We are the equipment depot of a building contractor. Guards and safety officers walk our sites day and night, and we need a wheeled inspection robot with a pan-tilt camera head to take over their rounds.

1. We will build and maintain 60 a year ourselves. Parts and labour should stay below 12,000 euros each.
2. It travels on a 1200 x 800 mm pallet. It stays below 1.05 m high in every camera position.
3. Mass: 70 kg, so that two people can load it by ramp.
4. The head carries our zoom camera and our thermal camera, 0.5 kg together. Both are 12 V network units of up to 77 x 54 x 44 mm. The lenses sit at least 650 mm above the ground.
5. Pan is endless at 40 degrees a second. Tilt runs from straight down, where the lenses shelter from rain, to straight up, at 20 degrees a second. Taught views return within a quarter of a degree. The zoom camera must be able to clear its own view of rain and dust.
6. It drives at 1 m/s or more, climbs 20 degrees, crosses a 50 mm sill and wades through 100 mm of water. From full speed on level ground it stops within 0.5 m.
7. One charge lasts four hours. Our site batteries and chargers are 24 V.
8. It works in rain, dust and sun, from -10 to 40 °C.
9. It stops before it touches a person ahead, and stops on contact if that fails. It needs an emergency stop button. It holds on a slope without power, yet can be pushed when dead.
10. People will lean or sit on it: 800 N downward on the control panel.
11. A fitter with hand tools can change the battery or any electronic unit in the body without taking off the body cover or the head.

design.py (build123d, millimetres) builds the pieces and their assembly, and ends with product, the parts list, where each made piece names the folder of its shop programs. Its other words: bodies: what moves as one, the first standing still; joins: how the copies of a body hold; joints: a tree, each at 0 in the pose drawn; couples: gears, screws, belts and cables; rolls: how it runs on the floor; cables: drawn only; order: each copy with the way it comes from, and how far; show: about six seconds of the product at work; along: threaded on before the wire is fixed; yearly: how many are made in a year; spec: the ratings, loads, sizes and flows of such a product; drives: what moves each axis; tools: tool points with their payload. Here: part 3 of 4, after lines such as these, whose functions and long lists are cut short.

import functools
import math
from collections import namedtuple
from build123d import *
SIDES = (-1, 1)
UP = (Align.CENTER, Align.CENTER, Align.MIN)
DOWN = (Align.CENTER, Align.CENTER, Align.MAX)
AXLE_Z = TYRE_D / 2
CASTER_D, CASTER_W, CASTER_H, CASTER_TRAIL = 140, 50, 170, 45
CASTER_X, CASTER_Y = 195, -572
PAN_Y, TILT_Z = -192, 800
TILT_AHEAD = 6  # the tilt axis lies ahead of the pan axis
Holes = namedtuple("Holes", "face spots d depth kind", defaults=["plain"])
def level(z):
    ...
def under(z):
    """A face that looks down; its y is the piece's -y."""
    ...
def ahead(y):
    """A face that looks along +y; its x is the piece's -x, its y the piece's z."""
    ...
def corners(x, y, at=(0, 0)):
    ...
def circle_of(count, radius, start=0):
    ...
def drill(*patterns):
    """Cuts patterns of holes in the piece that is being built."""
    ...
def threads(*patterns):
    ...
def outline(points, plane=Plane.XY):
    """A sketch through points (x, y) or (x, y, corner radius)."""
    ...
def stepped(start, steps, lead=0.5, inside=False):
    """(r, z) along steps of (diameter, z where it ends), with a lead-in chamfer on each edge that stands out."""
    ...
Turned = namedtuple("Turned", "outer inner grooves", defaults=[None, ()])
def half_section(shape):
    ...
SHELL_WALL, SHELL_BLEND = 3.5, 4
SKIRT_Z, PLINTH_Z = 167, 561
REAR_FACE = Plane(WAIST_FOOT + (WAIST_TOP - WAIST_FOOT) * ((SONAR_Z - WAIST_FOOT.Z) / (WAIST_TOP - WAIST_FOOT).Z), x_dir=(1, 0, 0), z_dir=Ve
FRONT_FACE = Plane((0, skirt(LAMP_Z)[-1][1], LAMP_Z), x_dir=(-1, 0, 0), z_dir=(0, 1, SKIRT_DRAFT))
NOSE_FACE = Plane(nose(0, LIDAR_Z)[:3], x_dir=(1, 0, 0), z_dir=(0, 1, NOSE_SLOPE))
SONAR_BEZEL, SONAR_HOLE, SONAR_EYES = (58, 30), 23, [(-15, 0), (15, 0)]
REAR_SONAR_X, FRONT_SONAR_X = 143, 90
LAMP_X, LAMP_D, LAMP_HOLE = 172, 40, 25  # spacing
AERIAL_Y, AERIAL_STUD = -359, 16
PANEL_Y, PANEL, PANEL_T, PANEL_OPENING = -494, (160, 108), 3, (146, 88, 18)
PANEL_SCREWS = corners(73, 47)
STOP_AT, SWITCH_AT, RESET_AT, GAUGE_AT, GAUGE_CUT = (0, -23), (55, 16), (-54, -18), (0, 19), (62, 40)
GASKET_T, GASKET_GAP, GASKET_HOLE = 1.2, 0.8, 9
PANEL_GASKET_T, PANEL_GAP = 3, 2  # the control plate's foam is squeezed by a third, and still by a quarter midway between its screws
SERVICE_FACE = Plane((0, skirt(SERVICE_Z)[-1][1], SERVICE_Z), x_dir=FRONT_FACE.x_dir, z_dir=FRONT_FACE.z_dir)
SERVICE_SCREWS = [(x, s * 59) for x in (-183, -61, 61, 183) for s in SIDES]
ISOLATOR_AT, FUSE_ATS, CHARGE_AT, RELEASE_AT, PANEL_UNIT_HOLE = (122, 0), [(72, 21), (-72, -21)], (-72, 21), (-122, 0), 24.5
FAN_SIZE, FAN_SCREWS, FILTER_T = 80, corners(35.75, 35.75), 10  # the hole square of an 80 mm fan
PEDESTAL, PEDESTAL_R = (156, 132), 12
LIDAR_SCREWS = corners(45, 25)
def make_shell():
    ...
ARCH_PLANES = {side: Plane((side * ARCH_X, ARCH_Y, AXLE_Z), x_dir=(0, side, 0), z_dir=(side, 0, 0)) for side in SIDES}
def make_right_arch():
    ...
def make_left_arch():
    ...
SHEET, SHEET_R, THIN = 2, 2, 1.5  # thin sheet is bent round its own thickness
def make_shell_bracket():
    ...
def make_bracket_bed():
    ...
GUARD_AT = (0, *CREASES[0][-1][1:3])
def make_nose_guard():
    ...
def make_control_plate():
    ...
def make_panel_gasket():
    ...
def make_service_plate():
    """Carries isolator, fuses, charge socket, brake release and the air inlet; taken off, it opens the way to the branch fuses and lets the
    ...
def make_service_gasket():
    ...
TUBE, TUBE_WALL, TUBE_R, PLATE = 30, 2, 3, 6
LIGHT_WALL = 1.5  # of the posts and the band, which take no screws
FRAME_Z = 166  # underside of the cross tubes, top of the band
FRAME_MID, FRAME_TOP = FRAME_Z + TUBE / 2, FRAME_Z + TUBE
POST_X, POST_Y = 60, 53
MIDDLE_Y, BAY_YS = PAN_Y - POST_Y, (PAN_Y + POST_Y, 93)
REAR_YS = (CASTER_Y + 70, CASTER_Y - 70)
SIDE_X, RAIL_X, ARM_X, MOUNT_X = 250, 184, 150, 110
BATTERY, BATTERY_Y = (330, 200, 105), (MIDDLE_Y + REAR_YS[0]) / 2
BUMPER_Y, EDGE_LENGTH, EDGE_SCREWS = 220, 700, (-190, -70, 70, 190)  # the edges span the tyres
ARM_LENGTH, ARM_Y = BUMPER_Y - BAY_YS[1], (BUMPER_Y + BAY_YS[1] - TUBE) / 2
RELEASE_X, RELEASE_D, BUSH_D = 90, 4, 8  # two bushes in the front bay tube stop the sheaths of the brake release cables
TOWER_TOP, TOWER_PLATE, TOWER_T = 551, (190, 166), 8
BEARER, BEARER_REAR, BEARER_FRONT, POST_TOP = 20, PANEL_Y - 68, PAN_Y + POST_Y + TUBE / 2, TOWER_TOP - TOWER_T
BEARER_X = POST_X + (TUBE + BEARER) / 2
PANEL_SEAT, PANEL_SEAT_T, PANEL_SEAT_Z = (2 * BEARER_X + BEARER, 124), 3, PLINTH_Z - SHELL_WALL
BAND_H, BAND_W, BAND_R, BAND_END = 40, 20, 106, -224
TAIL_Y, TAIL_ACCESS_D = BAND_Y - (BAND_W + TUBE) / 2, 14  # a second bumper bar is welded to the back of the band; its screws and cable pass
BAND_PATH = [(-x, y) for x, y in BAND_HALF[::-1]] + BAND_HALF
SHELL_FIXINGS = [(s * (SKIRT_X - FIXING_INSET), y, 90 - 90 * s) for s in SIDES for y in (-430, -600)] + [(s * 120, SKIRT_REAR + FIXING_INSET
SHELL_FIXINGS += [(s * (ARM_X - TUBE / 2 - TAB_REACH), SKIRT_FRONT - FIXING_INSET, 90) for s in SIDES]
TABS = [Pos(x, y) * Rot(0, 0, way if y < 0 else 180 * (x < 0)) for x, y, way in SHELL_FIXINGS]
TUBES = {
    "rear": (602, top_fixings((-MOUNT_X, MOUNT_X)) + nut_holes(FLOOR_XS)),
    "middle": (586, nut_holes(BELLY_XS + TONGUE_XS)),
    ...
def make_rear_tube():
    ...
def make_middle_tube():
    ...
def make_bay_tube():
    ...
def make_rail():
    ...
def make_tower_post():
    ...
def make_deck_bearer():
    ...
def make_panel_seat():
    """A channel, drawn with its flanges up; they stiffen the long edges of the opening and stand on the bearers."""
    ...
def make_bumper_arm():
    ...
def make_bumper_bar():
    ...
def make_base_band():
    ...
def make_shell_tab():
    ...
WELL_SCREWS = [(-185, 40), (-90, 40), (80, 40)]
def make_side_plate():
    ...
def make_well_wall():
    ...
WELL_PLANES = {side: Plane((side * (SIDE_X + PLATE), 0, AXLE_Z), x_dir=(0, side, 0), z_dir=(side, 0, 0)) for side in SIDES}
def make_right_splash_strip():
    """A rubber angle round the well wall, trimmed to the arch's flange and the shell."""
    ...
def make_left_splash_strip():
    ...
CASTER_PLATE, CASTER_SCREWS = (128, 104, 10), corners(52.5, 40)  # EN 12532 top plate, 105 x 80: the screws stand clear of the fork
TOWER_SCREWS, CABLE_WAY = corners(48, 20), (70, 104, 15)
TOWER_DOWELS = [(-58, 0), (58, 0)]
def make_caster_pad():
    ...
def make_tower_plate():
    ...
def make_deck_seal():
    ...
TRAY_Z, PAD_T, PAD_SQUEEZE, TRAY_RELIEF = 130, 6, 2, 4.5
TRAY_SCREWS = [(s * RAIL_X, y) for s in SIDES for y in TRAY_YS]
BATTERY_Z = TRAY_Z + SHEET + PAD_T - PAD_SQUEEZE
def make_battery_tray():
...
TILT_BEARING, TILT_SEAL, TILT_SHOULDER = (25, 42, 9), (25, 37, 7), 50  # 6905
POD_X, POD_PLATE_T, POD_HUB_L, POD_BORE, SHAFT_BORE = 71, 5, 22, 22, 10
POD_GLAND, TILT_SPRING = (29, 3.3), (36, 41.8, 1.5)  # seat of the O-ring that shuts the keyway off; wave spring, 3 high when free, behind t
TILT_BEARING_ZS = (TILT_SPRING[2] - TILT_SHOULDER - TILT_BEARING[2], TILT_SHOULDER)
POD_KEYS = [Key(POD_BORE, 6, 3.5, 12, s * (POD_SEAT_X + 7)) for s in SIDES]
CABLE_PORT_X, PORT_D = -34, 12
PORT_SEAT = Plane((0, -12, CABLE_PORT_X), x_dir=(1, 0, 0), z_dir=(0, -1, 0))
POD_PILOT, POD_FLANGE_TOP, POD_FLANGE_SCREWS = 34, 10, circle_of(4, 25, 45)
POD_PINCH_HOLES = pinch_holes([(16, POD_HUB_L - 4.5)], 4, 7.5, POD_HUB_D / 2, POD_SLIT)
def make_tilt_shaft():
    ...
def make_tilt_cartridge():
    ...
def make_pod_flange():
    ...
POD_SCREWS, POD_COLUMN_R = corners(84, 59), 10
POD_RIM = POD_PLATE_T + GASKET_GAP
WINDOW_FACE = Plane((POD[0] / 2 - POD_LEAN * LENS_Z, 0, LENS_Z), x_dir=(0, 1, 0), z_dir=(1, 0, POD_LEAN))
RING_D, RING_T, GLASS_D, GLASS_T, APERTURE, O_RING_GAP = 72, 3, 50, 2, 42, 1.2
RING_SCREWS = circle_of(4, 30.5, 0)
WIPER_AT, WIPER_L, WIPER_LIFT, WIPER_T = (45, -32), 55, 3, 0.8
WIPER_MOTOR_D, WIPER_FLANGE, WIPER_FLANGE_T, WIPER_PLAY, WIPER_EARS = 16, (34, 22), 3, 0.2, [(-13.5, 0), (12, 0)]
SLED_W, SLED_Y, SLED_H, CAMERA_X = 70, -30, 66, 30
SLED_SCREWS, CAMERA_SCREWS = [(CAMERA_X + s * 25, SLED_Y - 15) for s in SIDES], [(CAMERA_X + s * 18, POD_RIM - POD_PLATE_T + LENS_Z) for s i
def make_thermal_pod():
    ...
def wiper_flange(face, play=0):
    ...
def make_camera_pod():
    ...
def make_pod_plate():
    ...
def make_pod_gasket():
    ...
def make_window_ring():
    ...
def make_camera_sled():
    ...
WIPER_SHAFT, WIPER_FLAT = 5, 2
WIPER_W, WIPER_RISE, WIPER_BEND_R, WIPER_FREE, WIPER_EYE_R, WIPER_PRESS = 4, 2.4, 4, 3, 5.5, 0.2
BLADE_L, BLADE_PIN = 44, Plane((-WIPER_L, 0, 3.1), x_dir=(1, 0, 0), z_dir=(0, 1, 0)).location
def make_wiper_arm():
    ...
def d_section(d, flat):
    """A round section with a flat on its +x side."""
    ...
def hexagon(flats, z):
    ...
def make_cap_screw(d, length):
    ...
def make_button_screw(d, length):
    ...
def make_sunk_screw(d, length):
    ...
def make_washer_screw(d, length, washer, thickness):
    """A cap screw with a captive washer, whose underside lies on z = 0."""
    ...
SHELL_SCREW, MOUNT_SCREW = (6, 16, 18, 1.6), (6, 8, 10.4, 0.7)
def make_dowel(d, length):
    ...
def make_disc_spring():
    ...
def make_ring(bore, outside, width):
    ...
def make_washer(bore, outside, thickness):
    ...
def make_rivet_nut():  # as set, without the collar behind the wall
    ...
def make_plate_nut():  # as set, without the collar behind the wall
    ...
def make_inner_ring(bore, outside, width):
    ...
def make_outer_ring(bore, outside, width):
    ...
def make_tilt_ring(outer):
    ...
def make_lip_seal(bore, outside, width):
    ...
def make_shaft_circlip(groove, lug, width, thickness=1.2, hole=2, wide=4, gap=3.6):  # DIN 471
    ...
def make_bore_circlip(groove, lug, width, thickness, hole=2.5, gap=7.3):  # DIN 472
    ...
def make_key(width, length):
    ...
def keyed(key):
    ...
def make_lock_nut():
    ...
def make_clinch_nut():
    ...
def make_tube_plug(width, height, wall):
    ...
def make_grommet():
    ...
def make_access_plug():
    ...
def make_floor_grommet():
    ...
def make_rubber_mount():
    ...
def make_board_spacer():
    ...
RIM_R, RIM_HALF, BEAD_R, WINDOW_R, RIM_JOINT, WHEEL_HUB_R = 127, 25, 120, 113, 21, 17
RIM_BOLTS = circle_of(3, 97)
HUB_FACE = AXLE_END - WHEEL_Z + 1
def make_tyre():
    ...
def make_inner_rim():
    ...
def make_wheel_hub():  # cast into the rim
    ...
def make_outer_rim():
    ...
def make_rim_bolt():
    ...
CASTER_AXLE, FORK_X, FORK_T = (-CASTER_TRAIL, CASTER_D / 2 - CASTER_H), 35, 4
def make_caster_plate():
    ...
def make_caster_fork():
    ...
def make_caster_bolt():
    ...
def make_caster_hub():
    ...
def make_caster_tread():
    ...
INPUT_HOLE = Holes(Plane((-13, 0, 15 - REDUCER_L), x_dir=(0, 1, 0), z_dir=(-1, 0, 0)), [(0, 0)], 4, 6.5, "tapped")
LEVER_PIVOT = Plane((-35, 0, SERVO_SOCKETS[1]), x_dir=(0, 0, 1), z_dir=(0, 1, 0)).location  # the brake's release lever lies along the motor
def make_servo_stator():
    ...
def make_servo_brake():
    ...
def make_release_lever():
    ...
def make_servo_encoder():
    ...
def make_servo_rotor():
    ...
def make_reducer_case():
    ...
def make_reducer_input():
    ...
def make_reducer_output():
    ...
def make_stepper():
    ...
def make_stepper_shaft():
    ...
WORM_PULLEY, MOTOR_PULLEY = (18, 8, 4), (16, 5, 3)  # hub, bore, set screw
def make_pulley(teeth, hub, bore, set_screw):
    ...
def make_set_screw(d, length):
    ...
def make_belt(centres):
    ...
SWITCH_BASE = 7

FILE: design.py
@functools.cache
def make_home_switch():
    with BuildPart() as switch:
        flag = GEAR_HUB + FLAG_T / 2
        extrude(outline([(-9, 0), (-9, SWITCH_BASE), (flag + 4, SWITCH_BASE), (flag + 4, -10), (flag + 1.5, -10), (flag + 1.5, 0), (flag - 1.5, 0), (flag - 1.5, -10), (flag - 4.5, -10), (flag - 4.5, 0)], Plane.YZ.offset(-CENTRES)), amount=3.2, both=True)
        drill(Holes(level(SWITCH_BASE), SWITCH_SCREWS, 3.2, SWITCH_BASE))
    return switch.part


SLIP_RING_L = 34


def make_slip_ring():
    return turned(Turned(stepped(-SLIP_RING_L, [(22, 0), (33, 2)], 0.3)), Holes(level(2), [(0, 0)], SLIP_STUB_D + 0.06, 22), Holes(level(2), SLIP_RING_SCREWS, 2.9, 2))


def make_slip_ring_rotor():
    with BuildPart() as rotor:
        revolve(half_section(Turned(stepped(-20, [(SLIP_STUB_D, SLIP_STUB_TOP)]))), Axis.Z)
        with Locations(*[(s * (SLIP_FLATS + SLIP_STUB_D) / 2, 0, SLIP_STUB_TOP) for s in SIDES]):
            Box(SLIP_STUB_D, SLIP_STUB_D, SLIP_FLAT_L, align=DOWN, mode=Mode.SUBTRACT)
    return rotor.part


CAMERA_HOLES = Holes(Plane.XZ.offset(-SLED_Y), CAMERA_SCREWS, 3, 6, "tapped")
CAMERA_BACK = -5


def camera(length, lens_d):
    z = CAMERA_SCREWS[0][1]
    with BuildPart() as block:
        with Locations((CAMERA_BACK, SLED_Y, z)):
            Box(length, 54, 44, align=(Align.MIN, Align.MIN, Align.CENTER))
        fillet(block.edges().filter_by(Axis.X), 4)
        with BuildSketch(Plane.YZ):
            with Locations((0, z)):
                Circle(lens_d / 2)
        extrude(amount=72)
        drill(Holes(Plane.YZ.offset(72), [(0, z)], lens_d - 6, 2), CAMERA_HOLES)
    return block.part


def make_zoom_camera():
    return camera(68, 40)


def make_thermal_camera():
    return camera(58, 34)


@functools.cache
def make_window():
    return turned(Turned(stepped(-GLASS_T, [(GLASS_D, 0), (APERTURE + 2, RING_T)], 0.2)))


@functools.cache
def make_o_ring(bore, cord):
    with BuildPart() as seal:
        Torus((bore + cord) / 2, cord / 2)
    return seal.part


WIPER_MOTOR_L = 42
WIPER_SHAFT_HOLE = Holes(level(WIPER_LIFT + WIPER_T), [(0, 0)], 3, 8, "tapped")


def make_wiper_motor():
    with BuildPart() as motor:
        revolve(half_section(Turned(stepped(-WIPER_MOTOR_L, [(WIPER_MOTOR_D, 0)]))), Axis.Z)
        extrude(wiper_flange(Plane.XY), amount=-WIPER_FLANGE_T)
        drill(Holes(level(0), [(0, 0)], 6.06, 20), Holes(level(0), WIPER_EARS, 3.4, WIPER_FLANGE_T, "sunk"))
    return motor.part


def make_wiper_shaft():
    with BuildPart() as shaft:
        revolve(half_section(Turned(stepped(-20, [(6, WIPER_LIFT)], 0))), Axis.Z)
        extrude(d_section(WIPER_SHAFT, WIPER_FLAT), amount=WIPER_LIFT + WIPER_T - 0.2)
        drill(WIPER_SHAFT_HOLE)
    return shaft.part

def make_wiper_blade():
    half = [(0.3, -WIPER_PRESS), (2, 2), (2, 4.2)]
    with BuildPart() as blade:
        extrude(outline(half + [(-y, z) for y, z in half[::-1]], Plane.YZ.offset(-WIPER_L)), amount=BLADE_L / 2, both=True)
        with Locations(BLADE_PIN):
            Hole(0.65)
    return blade.part


def make_wiper_saddle():
    with BuildPart() as saddle:
        with BuildSketch(Plane.YZ.offset(-WIPER_L)):
            add(outline([(-3, 2), (-2.1, 2), (-2.1, 4.7), (2.1, 4.7), (2.1, 2), (3, 2), (3, 7, 0.8), (-3, 7, 0.8)]))
            with Locations((0, WIPER_LIFT + WIPER_RISE + WIPER_T / 2)):
                Rectangle(WIPER_W, WIPER_T, mode=Mode.SUBTRACT)
        extrude(amount=4, both=True)
        with Locations(BLADE_PIN):
            Cylinder(0.6, 6)
    return saddle.part


def make_port_grommet():
    """Grips the pods' cables in the middle of the port, clear of its edges; they leave over its bell mouth."""
    return turned(Turned([(PORT_D / 2 - 0.5, -5), (PORT_D / 2, -4), (PORT_D / 2, 0), (7.8, 0), (7.8, 6.5)], [(4, -5), (4, 3, 6.5), (6.8, 6.5)]))


CLIP_EYE = 7


def make_cable_clip():
    with BuildPart() as clip:
        Box(16, 16, 2, align=UP)
        with BuildSketch(Plane.XZ):
            with Locations((0, CLIP_EYE)):
                Circle(5.5)
                Circle(4, mode=Mode.SUBTRACT)
        extrude(amount=3, both=True)
    return clip.part


def make_vent():
    with BuildPart() as vent:
        revolve(half_section(Turned([(6, -7), (6, 0), (10, 0), (10, 3, 1), (7, 3), (7, 2.4), (6, 2.4), (6, 3.4)])), Axis.Z)
        with Locations((0, 0, 2)):
            Box(20, 1.6, 2, align=UP, mode=Mode.SUBTRACT)
    return vent.part


# ---- Bought fittings of the shell; the face that bears lies on z = 0
SONAR_DEPTH, LAMP_DEPTH, SWITCH_DEPTH, STOP_TRAVEL = 18, 26, 44, 3
GAUGE_WINDOW = (52, 28)
AERIAL_EYE = Holes(Plane((0, -30.75, 13), x_dir=(1, 0, 0), z_dir=(0, -10, 9.5)), [(0, 0)], 6, 3)  # the round recess in the rear slope
LENS_RIM = [(17, 4), (17, 5.5), (15, 5.5)]  # caught under the lamp's bezel


@functools.cache
def make_sonar():
    with BuildPart() as sonar:
        with BuildSketch():
            SlotOverall(*SONAR_BEZEL)
        extrude(amount=3)
        fillet(sonar.edges().group_by(Axis.Z)[-1], 1)
        with BuildSketch():
            with Locations(*SONAR_EYES):
                Circle(SONAR_HOLE / 2 - 0.25)
        extrude(amount=-SONAR_DEPTH)
    return sonar.part


@functools.cache
def make_lamp():
    return turned(Turned([(LAMP_HOLE / 2 - 0.5, -LAMP_DEPTH), (LAMP_HOLE / 2 - 0.5, 0), (LAMP_D / 2, 0), (LAMP_D / 2, 8, 2), (15, 8), *LENS_RIM[::-1]]))


@functools.cache
def make_lamp_lens():
    return turned(Turned([*LENS_RIM, (15, 7), (8, 9, 20), (0.5, 9)]))


LIDAR_HOLES = Holes(under(0), LIDAR_SCREWS, 4, 10, "tapped")


def make_lidar():
    with BuildPart() as lidar:
        with BuildSketch():
            RectangleRounded(130, 70, 10)
        extrude(amount=15)
        fillet(lidar.edges().group_by(Axis.Z)[-1], 2)
        with Locations((0, 4, 0)):
            Cylinder(27, 40, align=UP)
        fillet(lidar.edges().group_by(Axis.Z)[-1], 9)
        Cylinder(7, 12, align=DOWN)
        drill(LIDAR_HOLES)
    return lidar.part


def make_aerial():
    return turned(Turned([(AERIAL_STUD / 2, -14), (AERIAL_STUD / 2, 0), (34.5, 0), (34.5, 7, 3), (25, 17, 4), (0.5, 17)]), AERIAL_EYE)


def make_aerial_nut():
    with BuildPart() as nut:
        extrude(hexagon(24, 0), amount=-5)
        Hole(AERIAL_STUD / 2)
    return nut.part


def panel_unit(d, depth, bezel, height):
    return turned(Turned([(d / 2 - 1, -depth), (d / 2 - 1, -14), (d / 2, -13), (d / 2, 0), (bezel / 2, 0), (bezel / 2, height, 0.8), (0.5, height)]))


@functools.cache
def make_panel_nut(d):
    with BuildPart() as nut:
        extrude(hexagon(d + 5, 0), amount=-4)
        Hole(d / 2)
    return nut.part


def make_stop_body():
    with BuildPart() as body:
        add(panel_unit(22, SWITCH_DEPTH, 26, 10))
        drill(Holes(level(10), [(0, 0)], 14.1, 17 + STOP_TRAVEL))
    return body.part


def make_stop_head():
    return turned(Turned([(7, -7), (7, 10 + STOP_TRAVEL), (13.3, 10 + STOP_TRAVEL), (13.3, 9.5), (15, 9.5), (15.5, 17), (17, 18), (17, 23.5, 1.5), (0.5, 24.5)]))


def make_start_switch():
    return panel_unit(22, SWITCH_DEPTH, 33, 10)


def make_start_cap():
    return turned(Turned([(16, 10), (16, 17, 2), (0.5, 17)]))


def make_reset_button():
    return panel_unit(12, 24, 15, 3)


def make_gauge():
    with BuildPart() as gauge:
        for more, amount in ((6, 1.5), (-0.1, -20)):
            with BuildSketch():
                RectangleRounded(GAUGE_CUT[0] + more, GAUGE_CUT[1] + more, 2)
            extrude(amount=amount)
        with BuildSketch(level(1.5)):  # the window in the bezel
            RectangleRounded(*GAUGE_WINDOW, 1)
        extrude(amount=-0.8, mode=Mode.SUBTRACT)
        for s in SIDES:  # its two snap lugs
            x = GAUGE_CUT[0] / 2
            extrude(outline([(s * (x - 1), -PANEL_T), (s * (x + 0.5), -PANEL_T), (s * (x - 1), -12)], Plane.XZ), amount=4, both=True)
    return gauge.part


def make_isolator():
    with BuildPart() as isolator:
        add(panel_unit(24, SWITCH_DEPTH, 44, 10))
        Box(40, 8, 26, align=UP)
    return isolator.part


def make_charge_socket():
    with BuildPart() as socket:
        add(panel_unit(24, SWITCH_DEPTH, 32, 14))
        drill(Holes(level(14), circle_of(3, 6), 4, 10))
    return socket.part


def make_charge_cap():
    return turned(Turned([(18, 6), (18, 17, 2), (0.5, 17)]), Holes(under(6), [(0, 0)], 32, 8))


@functools.cache
def make_fuse_holder():
    return panel_unit(22, SWITCH_DEPTH, 28, 18)


def make_release_body():
    with BuildPart() as body:
        add(panel_unit(22, SWITCH_DEPTH, 28, 6))
        drill(Holes(level(6), [(0, 0)], 10.1, 6 + SWITCH_DEPTH))
    return body.part


def make_release_knob():
    return turned(Turned([(5, -SWITCH_DEPTH), (5, 16), (17, 19), (17, 26, 2), (0.5, 26)]))


# ---- Bought electrics
SOCKET_H = 6
BATTERY_POSTS = [(-105, 70), (-140, 70), (105, 70), (140, 70), (20, -70)]  # plus, minus, charge port, and the RS-485 and display sockets of the BMS


def socket_places(length, width, count):
    row = min(count, length // 12)
    return [((k % row + 0.5) * length / row - length / 2, min(12 - width / 2, 0) + 22 * (k // row)) for k in range(count)]


def unit_holes(length, width):
    return Holes(under(0), [(x, -y) for x, y in unit_screws(length, width)], 4, 9, "tapped")


@functools.cache
def make_unit(length, width, height, sockets):
    with BuildPart() as unit:
        Box(length, width, height, align=UP)
        fillet(unit.edges().filter_by(Axis.Z), 3)
        if width > 100:  # cooling fins
            with Locations((0, 14, height)), GridLocations(8, 0, length // 8 - 1, 1):
                Box(5, width - 24, 10, align=DOWN, mode=Mode.SUBTRACT)
        with Locations(*[(x, y, height) for x, y in socket_places(length, width, sockets)]):
            Box(11, 12, SOCKET_H, align=UP)
        drill(unit_holes(length, width))
    return unit.part


def make_battery():
    with BuildPart() as battery:
        Box(*BATTERY, align=UP)
        fillet(battery.edges(), 5)
        with Locations(*[(x, y, BATTERY[2]) for x, y in BATTERY_POSTS]):
            Cylinder(10, SOCKET_H, align=UP)
    return battery.part


SPEAKER_HOLES, FAN_HOLES = Holes(under(0), SPEAKER_SCREWS, 4, 8, "tapped"), Holes(under(0), FAN_SCREWS, 4, 10, "tapped")


def vent_frame(size, height, hollow, holes):
    with BuildPart() as frame:
        with BuildSketch():
            RectangleRounded(size, size, 4)
        extrude(amount=height)
        drill(Holes(under(0), [(0, 0)], size - 4, hollow), holes)
    return frame.part


def make_fan():
    with BuildPart() as fan:
        add(vent_frame(FAN_SIZE, 25, 25, FAN_HOLES))
        with Locations((0, 0, 12.5)):
            Cylinder(16, 20)
            with PolarLocations(26, 7):
                Box(25, 16, 1.2, rotation=(40, 0, 0))
    return fan.part


def make_speaker():
    with BuildPart() as speaker:
        add(vent_frame(60, 10, 4, SPEAKER_HOLES))
        Cylinder(18, 22, align=UP)
    return speaker.part


def make_air_filter():
    with BuildPart() as inlet:
        with BuildSketch():
            RectangleRounded(FAN_SIZE + 2, FAN_SIZE + 2, 4)
        extrude(amount=FILTER_T)
        for y in range(-28, 36, 9):  # louvres that shed the rain
            extrude(outline([(y - 3.5, 4), (y + 3.5, 4), (y - 2.5, FILTER_T), (y - 9.5, FILTER_T)], Plane.YZ), amount=29, both=True, mode=Mode.SUBTRACT)
        drill(Holes(level(FILTER_T), FAN_SCREWS, 4.5, FILTER_T))
    return inlet.part


def make_outlet_mat():
    with BuildPart() as mat:
        Box(*OUTLET_MAT, align=UP)
    return mat.part


EDGE_HOLES = Holes(Plane.XZ, [(x, 0) for x in EDGE_SCREWS], 5, 7, "tapped")


@functools.cache
def make_contact_edge():
    with BuildPart() as edge:
        extrude(outline([(0, 10), (0, -22, 3), (25, -24, 8), (28, 0, 8), (12, 10, 4)], Plane.YZ), amount=EDGE_LENGTH / 2, both=True)
        drill(EDGE_HOLES)
    return edge.part


# ---- Places
def facing(origin, x_dir, z_dir):
    return Plane(origin, x_dir=x_dir, z_dir=z_dir).location


def up(z):
    return Pos(0, 0, z)


def spread(frames, spots, z=0, turn=Location()):
    return [frame * Pos(x, y, z) * turn for frame in frames for x, y in spots]


X, Y, Z = Vector(1, 0, 0), Vector(0, 1, 0), Vector(0, 0, 1)
FLOOR, FLIP = [Location()], Rot(180, 0, 0)
DRIVES = [facing((s * REDUCER_X, 0, AXLE_Z), Z, X * s) for s in SIDES]
SERVOS = [facing((s * (REDUCER_X - REDUCER_L), 0, AXLE_Z), -Y, X * s) for s in SIDES]
AXLES = [drive * Rot(0, 0, AXLE_TURN) for drive in DRIVES]
WHEELS = [axle * up(WHEEL_Z) for axle in AXLES]
CASTERS = [Pos(s * CASTER_X, CASTER_Y, CASTER_H) for s in SIDES]
CASTER_WHEELS = [caster * facing((0, *CASTER_AXLE), Y, X) for caster in CASTERS]
BRACKETS = [Pos(x, y, FRAME_Z) * Rot(0, 0, way) for x, y, way in SHELL_FIXINGS]
MOUNTS = spread(FLOOR, MOUNT_SPOTS, FRAME_TOP)
ACCESS_PLUGS = spread(FLOOR, BELLY_ACCESS, BELLY_Z, FLIP) + spread(FLOOR, NOSE_ACCESS + FLOOR_ACCESS, FRAME_Z, FLIP)
UNITS = FRONT_UNITS | REAR_UNITS
UNIT_PLACES = {name: Pos(x, y, UNIT_Z) for name, (x, y, *_) in UNITS.items()}
FRONT_UNIT_SCREWS, UNIT_SCREWS = ([(x + u, y + v) for x, y, length, width, *_ in units.values() for u, v in unit_screws(length, width)] for units in (FRONT_UNITS, UNITS))
SERVICE_TOP = SERVICE_FACE.location * up(GASKET_GAP + PANEL_T)
ISOLATOR, FUSE, CHARGE_FUSE, CHARGE_SOCKET, RELEASE = spread([SERVICE_TOP], (ISOLATOR_AT, *FUSE_ATS, CHARGE_AT, RELEASE_AT))
LEVERS = [servo * LEVER_PIVOT for servo in SERVOS]
CONTROLLER_PLACE = Pos(*CONTROLLER_AT, UNIT_Z + SPACER_H)
BATTERY_PLACE = Pos(0, BATTERY_Y, BATTERY_Z)
FAN, SPEAKER = SERVICE_TOP * up(-PANEL_T) * FLIP, Pos(*SPEAKER_AT, BELLY_Z + THIN)
RIVET_NUTS = spread(FLOOR, BELLY_SCREWS + FLOOR_SCREWS + [(x, y + BATTERY_Y) for x, y in TRAY_SCREWS], FRAME_Z, FLIP)
BUMPERS = [facing((0, y, FRAME_Z - TUBE / 2), X * s, Y * -s) for y, s in ((BUMPER_Y, 1), (TAIL_Y, -1))]
BAND_ENDS = [facing((*end, FRAME_Z - BAND_H / 2), Z, Vector(end) - Vector(before)) for end, before in (BAND_PATH[:2], BAND_PATH[:-3:-1])]
SONARS = [face.location * Pos(s * x, 0) for face, x in ((REAR_FACE, REAR_SONAR_X), (FRONT_FACE, FRONT_SONAR_X)) for s in SIDES]
LAMPS = [FRONT_FACE.location * Pos(s * LAMP_X, 0) for s in SIDES]
AERIAL, PANEL_TOP = Pos(0, AERIAL_Y, PLINTH_Z), Pos(0, PANEL_Y, PLINTH_Z + PANEL_GAP + PANEL_T)
STOP, START, RESET, GAUGE = spread([PANEL_TOP], (STOP_AT, SWITCH_AT, RESET_AT, GAUGE_AT))
PAN, TILT = Pos(0, PAN_Y, 0), facing((0, PAN_Y + TILT_AHEAD, TILT_Z), -Z, X)
TUB, HOOD, SLIP_RING = PAN * up(TUB_Z), PAN * up(SEAM_Z), PAN * up(SPINDLE_Z + SPINDLE_L)
HEAD_BOARD_PLACE = HOOD * Pos(0, HEAD_BOARD_Y, HOOD_PAD_Z) * FLIP
CABLE_CLIP = HOOD * Pos(CAST_WALL - HOUSING[0] / 2, -47) * Rot(0, CAST_DRAFT, 0) * facing((0, 0, 52), Y, X)
WORM_SETS = [PAN * up(PAN_GEAR_Z), facing((TILT_GEAR_X, PAN_Y + TILT_AHEAD, TILT_Z), Y, X)]
GEARS = [WORM_SETS[0], TILT * up(TILT_GEAR_X)]
YOKES = [frame * Pos(0, CENTRES) for frame in WORM_SETS]
SLIP_RING_FORK = YOKES[0] * Pos(0, YOKE_DOWELS[0][1], YOKE_HALF)
WORMS = [yoke * facing((0, 0, 0), Y * s, X) for yoke, s in zip(YOKES, (1, -1))]
FAR_ENDS, NEAR_ENDS = ([yoke * end.location for yoke in YOKES] for end in YOKE_ENDS)
STEPPERS = [YOKES[0] * facing((STEPPER_X, -PAN_BELT, 0), Y, X), YOKES[1] * facing((STEPPER_X, 0, -TILT_BELT), Z, X)]
WORM_PULLEYS = [worm * facing((0, 0, PULLEY_END), -X, -Z) for worm in WORMS]
MOTOR_PULLEYS = [motor * facing((0, 0, PULLEY_END - STEPPER_X), Y, -Z) for motor in STEPPERS]
CARTRIDGES = [HOOD * cheek.location for cheek in CHEEKS]
POD_PLATES = [facing((s * POD_X, PAN_Y + TILT_AHEAD, TILT_Z), -Z, X * s) for s in SIDES]
PODS = [plate * up(POD_RIM) for plate in POD_PLATES]
SLEDS = [plate * up(POD_PLATE_T) for plate in POD_PLATES]
WINDOWS = [pod * WINDOW_FACE.location * up(-RING_T) for pod in PODS]
WIPER = PODS[0] * WINDOW_FACE.location * Pos(*WIPER_AT)


def beside(s, x, thickness):
    """A flat piece that stands beside the axle, from x outward."""
    return facing((s * x - thickness * (s < 0), 0, AXLE_Z), Y, X)


if __name__ == "__main__":
    rear_tube, bay_tube, rail, post, arm, bumper_bar = make_rear_tube(), make_bay_tube(), make_rail(), make_tower_post(), make_bumper_arm(), make_bumper_bar()
    side_plate, well_wall, caster_pad, bracket, pedestal_half = make_side_plate(), make_well_wall(), make_caster_pad(), make_shell_bracket(), make_pedestal_half()
    housing, axle, sleeve, axle_inner, axle_outer = make_bearing_housing(), make_axle(), make_coupling_sleeve(), make_axle_inner_spacer(), make_axle_outer_spacer()
    worm_wheel, worm, yoke, retainer, switch_plate = make_worm_wheel(), make_worm(), make_worm_yoke(), make_bearing_retainer(), make_switch_plate()
    flag, motor_angle, pan_inner, cartridge, pod_flange = make_home_flag(), make_motor_angle(), make_pan_inner_spacer(), make_tilt_cartridge(), make_pod_flange()
    pod_plate, pod_gasket, sled, window_ring = make_pod_plate(), make_pod_gasket(), make_camera_sled(), make_window_ring()
    gasket_stop, tab, bearer = make_washer(4.3, GASKET_HOLE, GASKET_GAP), make_shell_tab(), make_deck_bearer()
    assembly = Compound(children=[
        Pos(0, MIDDLE_Y, FRAME_MID) * make_middle_tube(),  # Middle tube-1
        *[Pos(0, y, FRAME_MID) * rear_tube for y in REAR_YS],  # Rear tube
        *[Pos(0, y, FRAME_MID) * bay_tube for y in BAY_YS],  # Bay tube
        *[facing((s * RAIL_X, BATTERY_Y, FRAME_MID), Y, Z) * rail for s in SIDES],  # Rail
        *[beside(s, SIDE_X, PLATE) * side_plate for s in SIDES],  # Side plate
        *[place * caster_pad for place in CASTERS],  # Caster pad
        up(FRAME_Z - BAND_H / 2) * make_base_band(),  # Base band-1
        *[facing((s * ARM_X, ARM_Y, FRAME_Z - TUBE / 2), Y, Z) * arm for s in SIDES],  # Bumper arm
        *[place * bumper_bar for place in BUMPERS],  # Bumper bar
        *[place * up(FRAME_Z - PLATE) * tab for place in TABS],  # Shell tab
        *[facing((x, y, (FRAME_TOP + POST_TOP) / 2), Z, X) * post for x, y in corners(POST_X, POST_Y, (0, PAN_Y))],  # Tower post
        PAN * up(POST_TOP) * make_tower_plate(),  # Tower plate-1
        *[facing((s * BEARER_X, (BEARER_REAR + BEARER_FRONT) / 2, POST_TOP - TUBE / 2), Y, Z) * bearer for s in SIDES],  # Deck bearer
        Pos(0, PANEL_Y, PANEL_SEAT_Z) * FLIP * make_panel_seat(),  # Panel seat-1
        Pos(0, BATTERY_Y, TRAY_Z) * make_battery_tray(),  # Battery tray-1
        *[place * make_tube_plug(BAND_H, BAND_W, LIGHT_WALL) for place in BAND_ENDS],  # Band plug
        *[place * facing((s * TUBES["bumper"][0] / 2, 0, 0), Y, X * s) * make_tube_plug(TUBE, TUBE, TUBE_WALL) for place in BUMPERS for s in SIDES],  # Bumper plug
        *[place * facing((0, 0, -TUBE / 2), X, Y) * make_contact_edge() for place in BUMPERS],  # Contact edge
        *[place * Pos(x, 0, TUBE_WALL - TUBE / 2) * make_cap_screw(5, 8) for place in BUMPERS for x in EDGE_SCREWS],  # Edge screw
        *[place * make_grommet() for place in BUMPERS],  # Grommet
        *[facing((s * RELEASE_X, BAY_YS[1], AXLE_Z), X, Y) * make_grommet() for s in SIDES],  # Sheath bush
        *[place * make_caster_plate() for place in CASTERS],  # Caster plate
        *[place * make_caster_fork() for place in CASTERS],  # Caster fork
        *[place * make_caster_bolt() for place in CASTER_WHEELS],  # Caster axle
        *[place * make_caster_hub() for place in CASTER_WHEELS],  # Caster hub
        *[place * make_caster_tread() for place in CASTER_WHEELS],  # Caster tread
        *[place * make_cap_screw(8, 12) for place in spread(CASTERS, CASTER_SCREWS, -3, FLIP)],  # Caster screw
        *[place * housing for place in DRIVES],  # Bearing housing
        *[place * make_cap_screw(6, 16) for place in spread(DRIVES, BEARING_HOUSING_HOLES[0].spots, SEAT_Z + HOUSING_FLANGE_T)],  # Housing screw
        *[place * axle for place in AXLES],  # Axle
        *[place * up(z) * make_inner_ring(*AXLE_BEARING) for place in DRIVES for z in AXLE_BEARING_ZS],  # Axle bearing inner
        *[place * up(z) * make_outer_ring(*AXLE_BEARING) for place in DRIVES for z in AXLE_BEARING_ZS],  # Axle bearing outer
        *[place * up(SEAT_Z + AXLE_BEARING[2]) * axle_inner for place in DRIVES],  # Axle inner spacer
        *[place * up(SEAT_Z + AXLE_BEARING[2]) * axle_outer for place in DRIVES],  # Axle outer spacer
        *[place * up(SEAT_Z - 1.25) * make_shaft_circlip(19, 4, 2.6) for place in AXLES],  # Axle circlip
        *[place * up(COLLAR_Z + 0.05) * make_bore_circlip(49.5, 6.4, 4.4, 1.75) for place in DRIVES],  # Housing circlip
        *[place * up(HOUSING_L - 0.5) * FLIP * make_lip_seal(25, AXLE_BEARING[1], 7) for place in DRIVES],  # Axle seal
        *[place * up(SLEEVE_Z) * sleeve for place in AXLES],  # Coupling sleeve
        *[place * make_cap_screw(5, 16) for place in spread([axle_place * up(SLEEVE_Z) * ahead(PINCH_SEAT).location for axle_place in AXLES], PINCH_SCREWS)],  # Sleeve screw
        *[place * keyed(key) * make_key(key.w, key.length) for place in AXLES for key in (STUB_KEY, REDUCER_KEY)],  # Coupling key
        *[place * keyed(WHEEL_KEY) * make_key(WHEEL_KEY.w, WHEEL_KEY.length) for place in AXLES],  # Wheel key
        *[place * make_reducer_case() for place in DRIVES],  # Reducer
        *[place * up(REDUCER_L) * make_reducer_input() for place in SERVOS],  # Reducer input
        *[place * up(REDUCER_L) * INPUT_HOLE.face.location * up(-1) * make_set_screw(4, 5) for place in SERVOS],  # Input set screw
        *[place * make_reducer_output() for place in AXLES],  # Reducer output
        *[place * make_cap_screw(5, 16) for place in spread(DRIVES, REDUCER_SCREWS, -8, FLIP)],  # Reducer screw
        *[place * make_servo_stator() for place in SERVOS],  # Drive stator
        *[place * make_servo_rotor() for place in SERVOS],  # Drive rotor
        *[place * keyed(REDUCER_KEY) * make_key(REDUCER_KEY.w, REDUCER_KEY.length) for place in SERVOS],  # Motor key
        *[place * make_servo_brake() for place in SERVOS],  # Drive brake
        *[place * make_release_lever() for place in LEVERS],  # Release lever
        *[place * make_servo_encoder() for place in SERVOS],  # Drive encoder
        *[place * make_cap_screw(5, 16) for place in spread(SERVOS, SERVO_SCREWS, -7, FLIP)],  # Servo screw
        *[place * make_inner_rim() for place in WHEELS],  # Inner rim
        *[place * up(WHEEL_HUB_Z) * make_wheel_hub() for place in AXLES],  # Wheel hub
        *[place * make_outer_rim() for place in WHEELS],  # Outer rim
        *[place * make_rim_bolt() for place in spread(WHEELS, RIM_BOLTS, RIM_JOINT)],  # Rim bolt
        *[place * make_tyre() for place in WHEELS],  # Tyre
        *[place * up(HUB_FACE) * make_ring(6.6, 28, 3) for place in WHEELS],  # Wheel washer
        *[place * up(HUB_FACE + 3) * make_cap_screw(6, 16) for place in WHEELS],  # Wheel screw
        *[beside(s, SIDE_X + PLATE, SHEET) * well_wall for s in SIDES],  # Well wall
        *[facing((s * (SIDE_X + PLATE + SHEET), y, AXLE_Z + z), Y, X * s) * make_button_screw(5, 8) for s in SIDES for y, z in WELL_SCREWS],  # Well screw
        WELL_PLANES[-1].location * make_left_splash_strip(),  # Left splash strip-1
        WELL_PLANES[1].location * make_right_splash_strip(),  # Right splash strip-1
        up(BELLY_Z) * make_belly_plate(),  # Belly plate-1
        *[Pos(x, y, FLOOR_Z) * make_floor_grommet() for x, y in ((0, EDGE_CABLE_Y), TAIL_CABLE_AT)],  # Floor grommet
        up(FLOOR_Z) * make_rear_floor(),  # Rear floor-1
        Pos(0, OUTLET_Y, FRAME_Z) * make_outlet_mat(),  # Outlet filter-1
        *[place * make_rivet_nut() for place in RIVET_NUTS],  # Rivet nut
        *[place * make_button_screw(5, 12) for place in spread(FLOOR, BELLY_SCREWS, FLOOR_Z, FLIP)],  # Belly screw
        *[place * make_button_screw(5, 12) for place in spread(FLOOR, FLOOR_SCREWS, FLOOR_Z, FLIP)],  # Floor screw
        *[place * make_button_screw(5, 12) for place in spread([Pos(0, BATTERY_Y)], TRAY_SCREWS, FRAME_Z - SHEET, FLIP)],  # Battery screw
        FAN * make_fan(),  # Fan-1
        SPEAKER * make_speaker(),  # Speaker-1
        SERVICE_TOP * make_air_filter(),  # Air filter-1
        *[place * make_button_screw(4, 20) for place in spread([SERVICE_TOP], FAN_SCREWS, FILTER_T)],  # Fan screw
        *[place * make_button_screw(4, 8) for place in spread([SPEAKER], SPEAKER_SCREWS, -THIN, FLIP)],  # Vent screw
        Pos(0, BATTERY_Y, TRAY_Z + SHEET) * make_battery_pad(),  # Battery pad-1
        BATTERY_PLACE * make_battery(),  # Battery-1
        Pos(0, BATTERY_Y, FRAME_TOP) * make_battery_strap(),  # Battery strap-1
        *[Pos(s * RAIL_X, BATTERY_Y, FRAME_TOP - TUBE_WALL) * FLIP * make_cap_screw(6, 12) for s in SIDES],  # Strap screw
        *[Pos(s * RAIL_X, BATTERY_Y, FRAME_TOP + SHEET) * make_clinch_nut() for s in SIDES],  # Strap nut
        *[place * make_rubber_mount() for place in MOUNTS],  # Rubber mount
        *[place * up(-TUBE_WALL) * FLIP * make_washer_screw(*MOUNT_SCREW) for place in MOUNTS],  # Mount screw
        *[place * make_access_plug() for place in ACCESS_PLUGS],  # Access plug

        *[place * up(MOUNT_H + DECK_T) * make_cap_screw(6, 8) for place in MOUNTS],  # Tray screw
        up(UNIT_Z - DECK_T) * make_front_tray(),  # Front tray-1
        Pos(0, CASTER_Y, UNIT_Z - DECK_T) * make_rear_tray(),  # Rear tray-1
        UNIT_PLACES["Computer"] * make_unit(*UNITS["Computer"][2:]),  # Computer-1
        *[UNIT_PLACES[name] * make_unit(*UNITS[name][2:]) for name in ("Left driver", "Right driver")],  # Servo driver
        UNIT_PLACES["Router"] * make_unit(*UNITS["Router"][2:]),  # Router-1
        UNIT_PLACES["Inertial unit"] * make_unit(*UNITS["Inertial unit"][2:]),  # Inertial unit-1
        UNIT_PLACES["Main relay"] * make_unit(*UNITS["Main relay"][2:]),  # Main relay-1
        UNIT_PLACES["Contactor"] * make_unit(*UNITS["Contactor"][2:]),  # Contactor-1
        UNIT_PLACES["Safety relay"] * make_unit(*UNITS["Safety relay"][2:]),  # Safety relay-1
        UNIT_PLACES["Converter 12 V"] * make_unit(*UNITS["Converter 12 V"][2:]),  # Converter 12 V-1
        UNIT_PLACES["Converter 5 V"] * make_unit(*UNITS["Converter 5 V"][2:]),  # Converter 5 V-1
        UNIT_PLACES["Bus bar"] * make_unit(*UNITS["Bus bar"][2:]),  # Bus bar-1
        *[place * make_button_screw(4, 10) for place in spread(FLOOR, UNIT_SCREWS, UNIT_Z - DECK_T, FLIP)],  # Unit screw
        ISOLATOR * make_isolator(),  # Isolator-1
        CHARGE_SOCKET * make_charge_socket(),  # Charge socket-1
        CHARGE_SOCKET * make_charge_cap(),  # Charge cap-1
        FUSE * make_fuse_holder(),  # Fuse-1
        CHARGE_FUSE * make_fuse_holder(),  # Charge fuse-1
        RELEASE * make_release_body(),  # Brake release-1
        RELEASE * make_release_knob(),  # Release knob-1
        SERVICE_TOP * up(-PANEL_T) * make_service_plate(),  # Service plate-1
        SERVICE_FACE.location * make_service_gasket(),  # Service gasket-1
        *[place * up(-PANEL_T) * make_panel_nut(24) for place in (ISOLATOR, CHARGE_SOCKET)],  # Socket nut
        CONTROLLER_PLACE * make_controller_board(),  # Controller board-1
        *[place * make_board_spacer() for place in spread([CONTROLLER_PLACE], CONTROLLER_SCREWS, -SPACER_H)],  # Board spacer
        *[place * make_button_screw(3, 6) for place in spread([CONTROLLER_PLACE], CONTROLLER_SCREWS, -SPACER_H - DECK_T, FLIP)],  # Spacer screw
        *[place * make_button_screw(3, 6) for place in spread([CONTROLLER_PLACE], CONTROLLER_SCREWS, BOARD_T)],  # Controller screw
        Location() * make_shell(),  # Shell-1
        ARCH_PLANES[-1].location * make_left_arch(),  # Left arch-1
        ARCH_PLANES[1].location * make_right_arch(),  # Right arch-1
        *[place * bracket for place in BRACKETS],  # Shell bracket
        *[place * make_bracket_bed() for place in BRACKETS],  # Bracket bed
        *[place * up(THIN) * make_clinch_nut() for place in BRACKETS],  # Clinch nut
        *[place * up(-PLATE) * FLIP * make_washer_screw(*SHELL_SCREW) for place in BRACKETS],  # Shell screw
        Pos(GUARD_AT) * make_nose_guard(),  # Nose guard-1
        *[place * make_sonar() for place in SONARS],  # Sonar
        *[place * make_ring(19, 24, 0.8) for place in spread(SONARS, SONAR_EYES, 3)],  # Sonar ring
        *[place * make_lamp() for place in LAMPS],  # Lamp
        *[place * make_lamp_lens() for place in LAMPS],  # Lamp lens
        NOSE_FACE.location * make_lidar(),  # Lidar-1
        *[place * make_button_screw(4, 10) for place in spread([NOSE_FACE.location], LIDAR_SCREWS, -SHELL_WALL, FLIP)],  # Lidar screw
        AERIAL * make_aerial(),  # Aerial-1
        AERIAL * up(-SHELL_WALL) * make_aerial_nut(),  # Aerial nut-1
        PANEL_TOP * up(-PANEL_T) * make_control_plate(),  # Control plate-1
        Pos(0, PANEL_Y, PLINTH_Z) * make_panel_gasket(),  # Panel gasket-1
        *[place * make_washer(4.3, GASKET_HOLE, PANEL_GAP) for place in spread([PANEL_TOP], PANEL_SCREWS, -PANEL_T - PANEL_GAP)],  # Panel spacer
        *[place * make_button_screw(4, 12) for place in spread([PANEL_TOP], PANEL_SCREWS)],  # Deck screw
        *[place * make_button_screw(4, 16) for place in spread([SERVICE_TOP], SERVICE_SCREWS)],  # Panel screw
        *[place * make_plate_nut() for place in spread([SERVICE_FACE.location], SERVICE_SCREWS)],  # Panel nut
        STOP * make_stop_body(),  # Stop switch-1
        STOP * make_stop_head(),  # Stop button-1
        START * make_start_switch(),  # Start switch-1
        START * make_start_cap(),  # Start cap-1
        *[place * up(-PANEL_T) * make_panel_nut(22) for place in (STOP, START, FUSE, CHARGE_FUSE, RELEASE)],  # Switch nut
        RESET * make_reset_button(),  # Reset button-1
        RESET * up(-PANEL_T) * make_panel_nut(12),  # Reset nut-1
        GAUGE * make_gauge(),  # Battery gauge-1
        PAN * up(TOWER_TOP) * make_deck_seal(),  # Deck seal-1
        PAN * up(TOWER_TOP) * make_pedestal_foot(),  # Pedestal foot-1
        *[PAN * facing((0, s * PEDESTAL[1] / 2, TOWER_TOP + PLATE + PEDESTAL_H / 2), X, Y * -s) * pedestal_half for s in SIDES],  # Pedestal half
        PAN * up(HEAD_Z - FLANGE_T) * make_pedestal_flange(),  # Pedestal flange-1
        PAN * up(PLINTH_Z) * make_pedestal_cove(),  # Pedestal cove-1
        *[place * make_dowel(6, 12) for place in spread([PAN], TOWER_DOWELS, TOWER_TOP - 7) + spread([PAN], HEAD_DOWELS, HEAD_Z - 6.5)],  # Pedestal dowel
        *[place * make_cap_screw(8, 16) for place in spread([PAN], TOWER_SCREWS, TOWER_TOP + PLATE)],  # Pedestal screw
        PAN * up(HEAD_Z) * make_pan_base(),  # Pan base-1
        *[place * make_cap_screw(8, 25) for place in spread([PAN], HEAD_SCREWS, HEAD_Z + BASE_T)],  # Head screw
        PAN * up(HEAD_Z + BASE_H - 0.5) * FLIP * make_lip_seal(*PAN_SEAL),  # Pan seal-1
        PAN * up(SPINDLE_Z) * make_pan_spindle(),  # Pan spindle-1
        *[place * make_cap_screw(5, 12) for place in spread([PAN], SPINDLE_SCREWS, HEAD_Z + BASE_UNDER_HOLES[2].depth, FLIP)],  # Spindle screw
        PAN * up(HUB_Z) * make_pan_hub(),  # Pan hub-1
        *[PAN * up(z) * make_inner_ring(*PAN_BEARING) for z in PAN_BEARING_ZS],  # Pan bearing inner
        *[PAN * up(z) * make_outer_ring(*PAN_BEARING) for z in PAN_BEARING_ZS],  # Pan bearing outer
        *[PAN * up(z + PAN_BEARING[2]) * pan_inner for z in PAN_BEARING_ZS],  # Pan inner spacer
        PAN * up(PAN_BEARING_ZS[0] + PAN_BEARING[2]) * make_pan_outer_spacer(),  # Pan outer spacer-1
        PAN * up(PAN_BEARING_ZS[0] - 2.05) * make_bore_circlip(58, 6.8, 5, 2),  # Hub circlip-1
        TUB * make_tub(),  # Tub-1
        *[place * make_cap_screw(5, 16) for place in spread([TUB], HUB_SCREWS, CAST_WALL)],  # Hub screw
        TUB * VENT_FACE.location * make_vent(),  # Vent-1
        SLIP_RING * make_slip_ring(),  # Slip ring-1
        SLIP_RING * make_slip_ring_rotor(),  # Slip ring rotor-1
        *[place * make_cap_screw(2.5, 6) for place in spread([SLIP_RING], SLIP_RING_SCREWS, 2)],  # Slip ring screw
        *[place * worm_wheel for place in GEARS],  # Worm wheel
        *[place * keyed(GEAR_KEY) * make_key(GEAR_KEY.w, GEAR_KEY.length) for place in GEARS],  # Gear key
        *[place * up(-GEAR_HUB - FLAG_T) * flag for place in GEARS],  # Home flag
        *[place * make_cap_screw(2.5, 6) for place in spread(GEARS, FLAG_SCREWS, -GEAR_HUB - FLAG_T, FLIP)],  # Flag screw
        *[place * up(GEAR_HALF) * make_lock_nut() for place in GEARS],  # Lock nut
        *[place * yoke for place in YOKES],  # Worm yoke
        *[place * worm for place in WORMS],  # Worm
        *[place * up(z) * make_inner_ring(*WORM_BEARING) for place in WORMS for z in WORM_BEARING_ZS],  # Worm bearing inner
        *[place * up(z) * make_outer_ring(*WORM_BEARING) for place in WORMS for z in WORM_BEARING_ZS],  # Worm bearing outer
        *[place * up(-FAR_SHIFT) * make_washer(*THRUST_RING) for place in FAR_ENDS],  # Thrust ring
        *[place * up(-DISC_FITTED) * make_disc_spring() for place in FAR_ENDS],  # Disc spring
        *[place * retainer for place in NEAR_ENDS],  # Bearing retainer
        *[place * switch_plate for place in FAR_ENDS],  # Switch plate
        *[place * make_sunk_screw(3, 8) for place in spread(NEAR_ENDS + FAR_ENDS, RETAINER_SCREWS, RETAINER_T)],  # Retainer screw
        *[place * up(RETAINER_T) * make_home_switch() for place in FAR_ENDS],  # Home switch
        *[place * make_button_screw(3, 10) for place in spread(FAR_ENDS, SWITCH_SCREWS, RETAINER_T + SWITCH_BASE)],  # Switch screw
        *[place * make_cap_screw(4, 50) for place in spread(YOKES[:1], YOKE_FLOOR_SCREWS, YOKE_HALF)],  # Pan yoke screw
        *[place * make_cap_screw(4, 25) for place in spread([HOOD * LEDGE_SEAT.location], TILT_YOKE_SCREWS)],  # Tilt yoke screw
        *[place * make_dowel(4, 55) for place in spread(YOKES[:1], YOKE_DOWELS, YOKE_HALF + PAN_DOWEL_PROUD, FLIP)],  # Pan dowel
        SLIP_RING_FORK * make_slip_ring_fork(),  # Slip ring fork-1
        *[place * make_cap_screw(4, 8) for place in spread([SLIP_RING_FORK], FORK_SCREWS, SHEET)],  # Fork screw
        *[place * make_dowel(4, 30) for place in spread(YOKES[1:], YOKE_DOWELS, YOKE_HALF - 7)],  # Tilt dowel
        *[place * make_stepper() for place in STEPPERS],  # Stepper
        *[place * make_stepper_shaft() for place in STEPPERS],  # Stepper rotor
        *[place * motor_angle for place in STEPPERS],  # Motor angle
        *[place * make_cap_screw(3, 6) for place in spread(STEPPERS, STEPPER_SCREWS, ANGLE_T)],  # Stepper screw
        *[place * make_cap_screw(4, 10) for place in spread([motor * ANGLE_FOOT_FACE.location for motor in STEPPERS], ANGLE_SCREWS)],  # Angle screw
        *[place * make_pulley(PULLEY_TEETH[0], *WORM_PULLEY) for place in WORM_PULLEYS],  # Worm pulley
        *[place * make_pulley(PULLEY_TEETH[1], *MOTOR_PULLEY) for place in MOTOR_PULLEYS],  # Motor pulley
        *[place * facing((WORM_FLAT + 5, 0, 3.5), Y, X) * make_set_screw(4, 5) for place in WORM_PULLEYS],  # Worm set screw
        *[place * facing((7, 0, 3.5), Y, X) * make_set_screw(3, 5) for place in MOTOR_PULLEYS],  # Motor set screw
        YOKES[0] * facing((BELT_X, 0, 0), -Y, X) * make_belt(PAN_BELT),  # Pan belt-1
        YOKES[1] * facing((BELT_X, 0, 0), -Z, X) * make_belt(TILT_BELT),  # Tilt belt-1
        TUB * up(TUB_H) * make_housing_gasket(),  # Housing gasket-1
        *[place * gasket_stop for place in spread([TUB], SEAM_SCREWS, TUB_H)],  # Seam washer
        HOOD * make_hood(),  # Hood-1
        *[place * make_cap_screw(4, 30) for place in spread([TUB], SEAM_SCREWS, TUB_H - SEAM_GRIP, FLIP)],  # Seam screw
        HOOD * Pos(*HEAT_RIB_AT, HOOD_PAD_Z) * make_gap_pad(),  # Gap pad-1
        HEAD_BOARD_PLACE * make_head_board(),  # Head board-1
        *[place * make_button_screw(3, 8) for place in spread([HEAD_BOARD_PLACE], HEAD_BOARD_SCREWS, BOARD_T)],  # Head board screw
        TILT * make_tilt_shaft(),  # Tilt shaft-1
        TILT * up(TILT_BEARING_ZS[0] - TILT_SPRING[2]) * make_washer(*TILT_SPRING),  # Tilt spring-1
        TILT * PORT_SEAT.location * make_port_grommet(),  # Port grommet-1
        CABLE_CLIP * make_cable_clip(),  # Cable clip-1
        *[place * cartridge for place in CARTRIDGES],  # Tilt cartridge
        *[TILT * up(z) * make_tilt_ring(outer=False) for z in TILT_BEARING_ZS],  # Tilt bearing inner
        *[TILT * up(z) * make_tilt_ring(outer=True) for z in TILT_BEARING_ZS],  # Tilt bearing outer
        *[place * up(CARTRIDGE_T - 0.5) * FLIP * make_lip_seal(*TILT_SEAL) for place in CARTRIDGES],  # Tilt seal
        *[place * make_sunk_screw(3, 10) for place in spread(CARTRIDGES, CARTRIDGE_SCREWS, CARTRIDGE_T)],  # Cartridge screw
        *[TILT * keyed(key) * make_key(key.w, key.length) for key in POD_KEYS],  # Pod key
        *[place * pod_flange for place in POD_PLATES],  # Pod flange
        *[place * up(POD_GLAND[1] - 1.25) * make_o_ring(25, 2.5) for place in POD_PLATES],  # Pod seal
        *[place * make_cap_screw(4, 16) for place in spread([plate * ahead(PINCH_SEAT).location for plate in POD_PLATES], POD_PINCH_HOLES[0].spots)],  # Pod clamp screw
        *[place * pod_plate for place in POD_PLATES],  # Pod plate
        *[place * make_cap_screw(4, 10) for place in spread(POD_PLATES, POD_FLANGE_SCREWS, POD_FLANGE_TOP)],  # Flange screw
        *[place * sled for place in SLEDS],  # Camera sled
        *[place * make_cap_screw(4, 6) for place in spread(SLEDS, SLED_SCREWS, SHEET)],  # Sled screw
        SLEDS[0] * make_zoom_camera(),  # Zoom camera-1
        SLEDS[1] * make_thermal_camera(),  # Thermal camera-1
        *[place * make_button_screw(3, 6) for place in spread([place * Plane.XZ.offset(SHEET - SLED_Y).location for place in SLEDS], CAMERA_SCREWS)],  # Camera screw
        *[place * pod_gasket for place in SLEDS],  # Pod gasket
        *[place * gasket_stop for place in spread(SLEDS, POD_SCREWS)],  # Pod washer
        PODS[0] * make_camera_pod(),  # Camera pod-1
        PODS[1] * make_thermal_pod(),  # Thermal pod-1
        *[place * make_sunk_screw(4, 12) for place in spread(POD_PLATES, POD_SCREWS, 0, FLIP)],  # Pod screw
        WINDOWS[0] * make_window(),  # Glass window-1
        WINDOWS[1] * make_window(),  # Germanium window-1
        *[place * up(-GLASS_T - O_RING_GAP / 2) * make_o_ring(46, 1.5) for place in WINDOWS],  # Window seal
        *[place * window_ring for place in WINDOWS],  # Window ring
        *[place * make_sunk_screw(3, 8) for place in spread(WINDOWS, RING_SCREWS, RING_T)],  # Window screw
        WIPER * make_wiper_motor(),  # Wiper motor-1
        WIPER * up(-WIPER_FLANGE_T - O_RING_GAP / 2) * make_o_ring(WIPER_MOTOR_D, 1.5),  # Wiper seal-1
        *[place * make_sunk_screw(3, 8) for place in spread([WIPER], WIPER_EARS)],  # Wiper flange screw
        WIPER * make_wiper_shaft(),  # Wiper shaft-1
        WIPER * up(WIPER_LIFT) * make_wiper_arm(),  # Wiper arm-1
        WIPER * make_wiper_saddle(),  # Wiper saddle-1
        WIPER * make_wiper_blade(),  # Wiper blade-1
        WIPER * up(WIPER_LIFT + WIPER_T) * make_button_screw(3, 6),  # Wiper screw-1
    ])


# ---- Pieces
def made(material, finish, *names):
    return {name: {"folder": name.lower().replace(" ", "_"), "material": material, "finish": finish} for name in names}


def standard(kind, *names):
    return {name: {"bought": kind} for name in names}


def stainless(kind, *names):
    return {name: {"bought": kind, "material": "stainless steel 304", "finish": "stainless steel"} for name in names}


def bought(kind, material, finish, grams, *holes, male=None, **more):
    tapped = threads(*holes) + ([{"male": True, "d": male[0], "pitch": male[1], "from": [0, 0, 0], "to": [0, 0, -male[2]]}] if male else [])
    return {"bought": kind, "material": material, "finish": finish, "grams": grams, **({"threads": tapped} if tapped else {}), **more}


def thin_nut(d, pitch, height, grams):
    return bought(f"thin panel nut M{d} x {pitch}", "brass", "nickel", grams, threads=[{"male": False, "d": d, "pitch": pitch, "from": [0, 0, 0], "to": [0, 0, -height]}])


STEEL, RUBBER, PLASTIC, ALLOY = ("steel", "steel"), ("rubber NBR", "black rubber"), ("PA6", "black plastic"), ("aluminium", "aluminium")
DARK_ALLOY, CLIP, WHITE, BLUE = ("aluminium", "black paint"), ("spring steel", "blackened steel"), "#f4f6f8 paint", "#0a46a8 paint"
STAINLESS = ("stainless steel 304", "stainless steel")
CASTER = "swivel castor, top plate 128 x 104, 140 x 50 rubber, 120 kg"
WHEEL = "drive wheel 355 x 60, solid tyre on a two-part three-spoke rim, steel hub, bore 20 keyed"
SERVO_MOTOR = "brushless servo motor frame 60, 24 V 250 W, 0.8 N m, 3000 rpm, with 1.3 N m spring brake, hand release lever and 2500-line encoder, IP65"
REDUCER = "planetary gearbox frame 60, 40:1, 40 N m rated, 64 N m peak"
STEPPER = "hybrid stepper motor 42 square x 48 with rear socket, D shaft 5, 2 A, 0.59 N m"
SONAR, LAMP = "twin ultrasonic range sensor 5 V 0.1 W, IP67", "LED lamp 24 V 3 W, 40 round, IP67"
STOP_SWITCH, START_SWITCH = "emergency stop button 22 mm, 34 mm low head, twist release, 2 NC", "latching push button 22 mm with sealing cap, 2 NO"
SLIP, WIPER_MOTOR = "capsule slip ring 22 mm, 18 ways, 2 A, for two 100BASE-TX links, rotor stub 8 with two drive flats 6 across", "sealed wiper gear motor 24 V 1 W, 0.15 N m, two-screw flange, with angle sensor and end stops on its output"
WIPER_BLADE, CHARGE_INLET = "wiper blade 44 long, rubber on a steel spine, pivoted in a crimp-on saddle", "charge socket 29 V 15 A, two poles and pilot contact, with sealing cap, IP67"
BRAKE_RELEASE = "twist-lock pull knob 22 mm for two Bowden cables, with 1 NC contact"
SPLASH_STRIP = "rubber angle profile 50 x 20 x 3, by the metre"
PIECES = {
    **made("mild steel S235", "black paint", "Middle tube", "Rear tube", "Bay tube", "Rail", "Side plate", "Caster pad", "Bumper arm", "Bumper bar", "Tower post", "Tower plate", "Deck bearer", "Panel seat", "Battery strap", "Shell tab"),
    **made("mild steel S235", BLUE, "Base band"),
    **made("mild steel S235", WHITE, "Pedestal foot", "Pedestal half", "Pedestal flange"),
    **made("ASA", WHITE, "Shell"),
    **made("ASA", BLUE, "Left arch", "Right arch"),
    **made("aluminium A356", WHITE, "Pan base", "Tub", "Hood", "Camera pod", "Thermal pod"),
    **made("aluminium 5052-H32", WHITE, "Well wall", "Pod plate", "Service plate"),
    **made("aluminium 5052-H32", "black paint", "Belly plate", "Rear floor"),
    **made("aluminium 5052-H32", "aluminium", "Battery tray", "Front tray", "Rear tray", "Shell bracket", "Camera sled"),
    **made("aluminium 5052-H32", "black anodised aluminium", "Window ring"),
    **made("aluminium 6061-T6", "black anodised aluminium", "Bearing housing"),
    **made("aluminium 6061-T6", "aluminium", "Pan hub", "Worm yoke", "Tilt cartridge", "Pod flange", "Axle outer spacer", "Pan outer spacer", "Motor angle"),
    **made("stainless steel 303", "stainless steel", "Pan spindle", "Tilt shaft", "Axle inner spacer", "Pan inner spacer"),
    **made("alloy steel 42CrMo4", "nickel", "Axle"),  # from quenched and tempered bar
    **made("steel C45", "blackened steel", "Coupling sleeve"),
    **made("steel C45", "polished steel", "Worm"),
    **made("stainless steel 304", "stainless steel", "Control plate", "Bearing retainer", "Switch plate", "Home flag"),
    **made("stainless spring steel 301", "stainless steel", "Wiper arm"),
    **made("rubber EPDM", "black rubber", "Nose guard"),
    **made("foam", "black foam", "Battery pad", "Panel gasket", "Service gasket"),
    **made("foam", "white foam", "Housing gasket", "Pod gasket", "Deck seal"),
    **made("FR4", "green", "Controller board", "Head board"),
    **made("aluminium 5052-H32", "aluminium", "Slip ring fork"),
    **stainless("ISO4762 M2.5x6", "Slip ring screw", "Flag screw"),
    **stainless("ISO4762 M3x6", "Stepper screw"),
    **stainless("ISO4762 M4x6", "Sled screw"),
    **stainless("ISO4762 M4x8", "Fork screw"),
    **stainless("ISO4762 M4x10", "Angle screw", "Flange screw"),
    **stainless("ISO4762 M4x16", "Pod clamp screw"),
    **stainless("ISO4762 M4x25", "Tilt yoke screw"),
    **stainless("ISO4762 M4x30", "Seam screw"),
    **stainless("ISO4762 M4x50", "Pan yoke screw"),
    **stainless("ISO4762 M5x12", "Spindle screw"),
    **stainless("ISO4762 M5x16", "Reducer screw", "Servo screw", "Hub screw"),
    **stainless("ISO4762 M5x8", "Edge screw"),
    **stainless("ISO4762 M6x8", "Tray screw"),
    **stainless("ISO4762 M6x12", "Strap screw"),
    **stainless("ISO4762 M6x16", "Housing screw", "Wheel screw"),
    **stainless("ISO4762 M8x16", "Pedestal screw"),
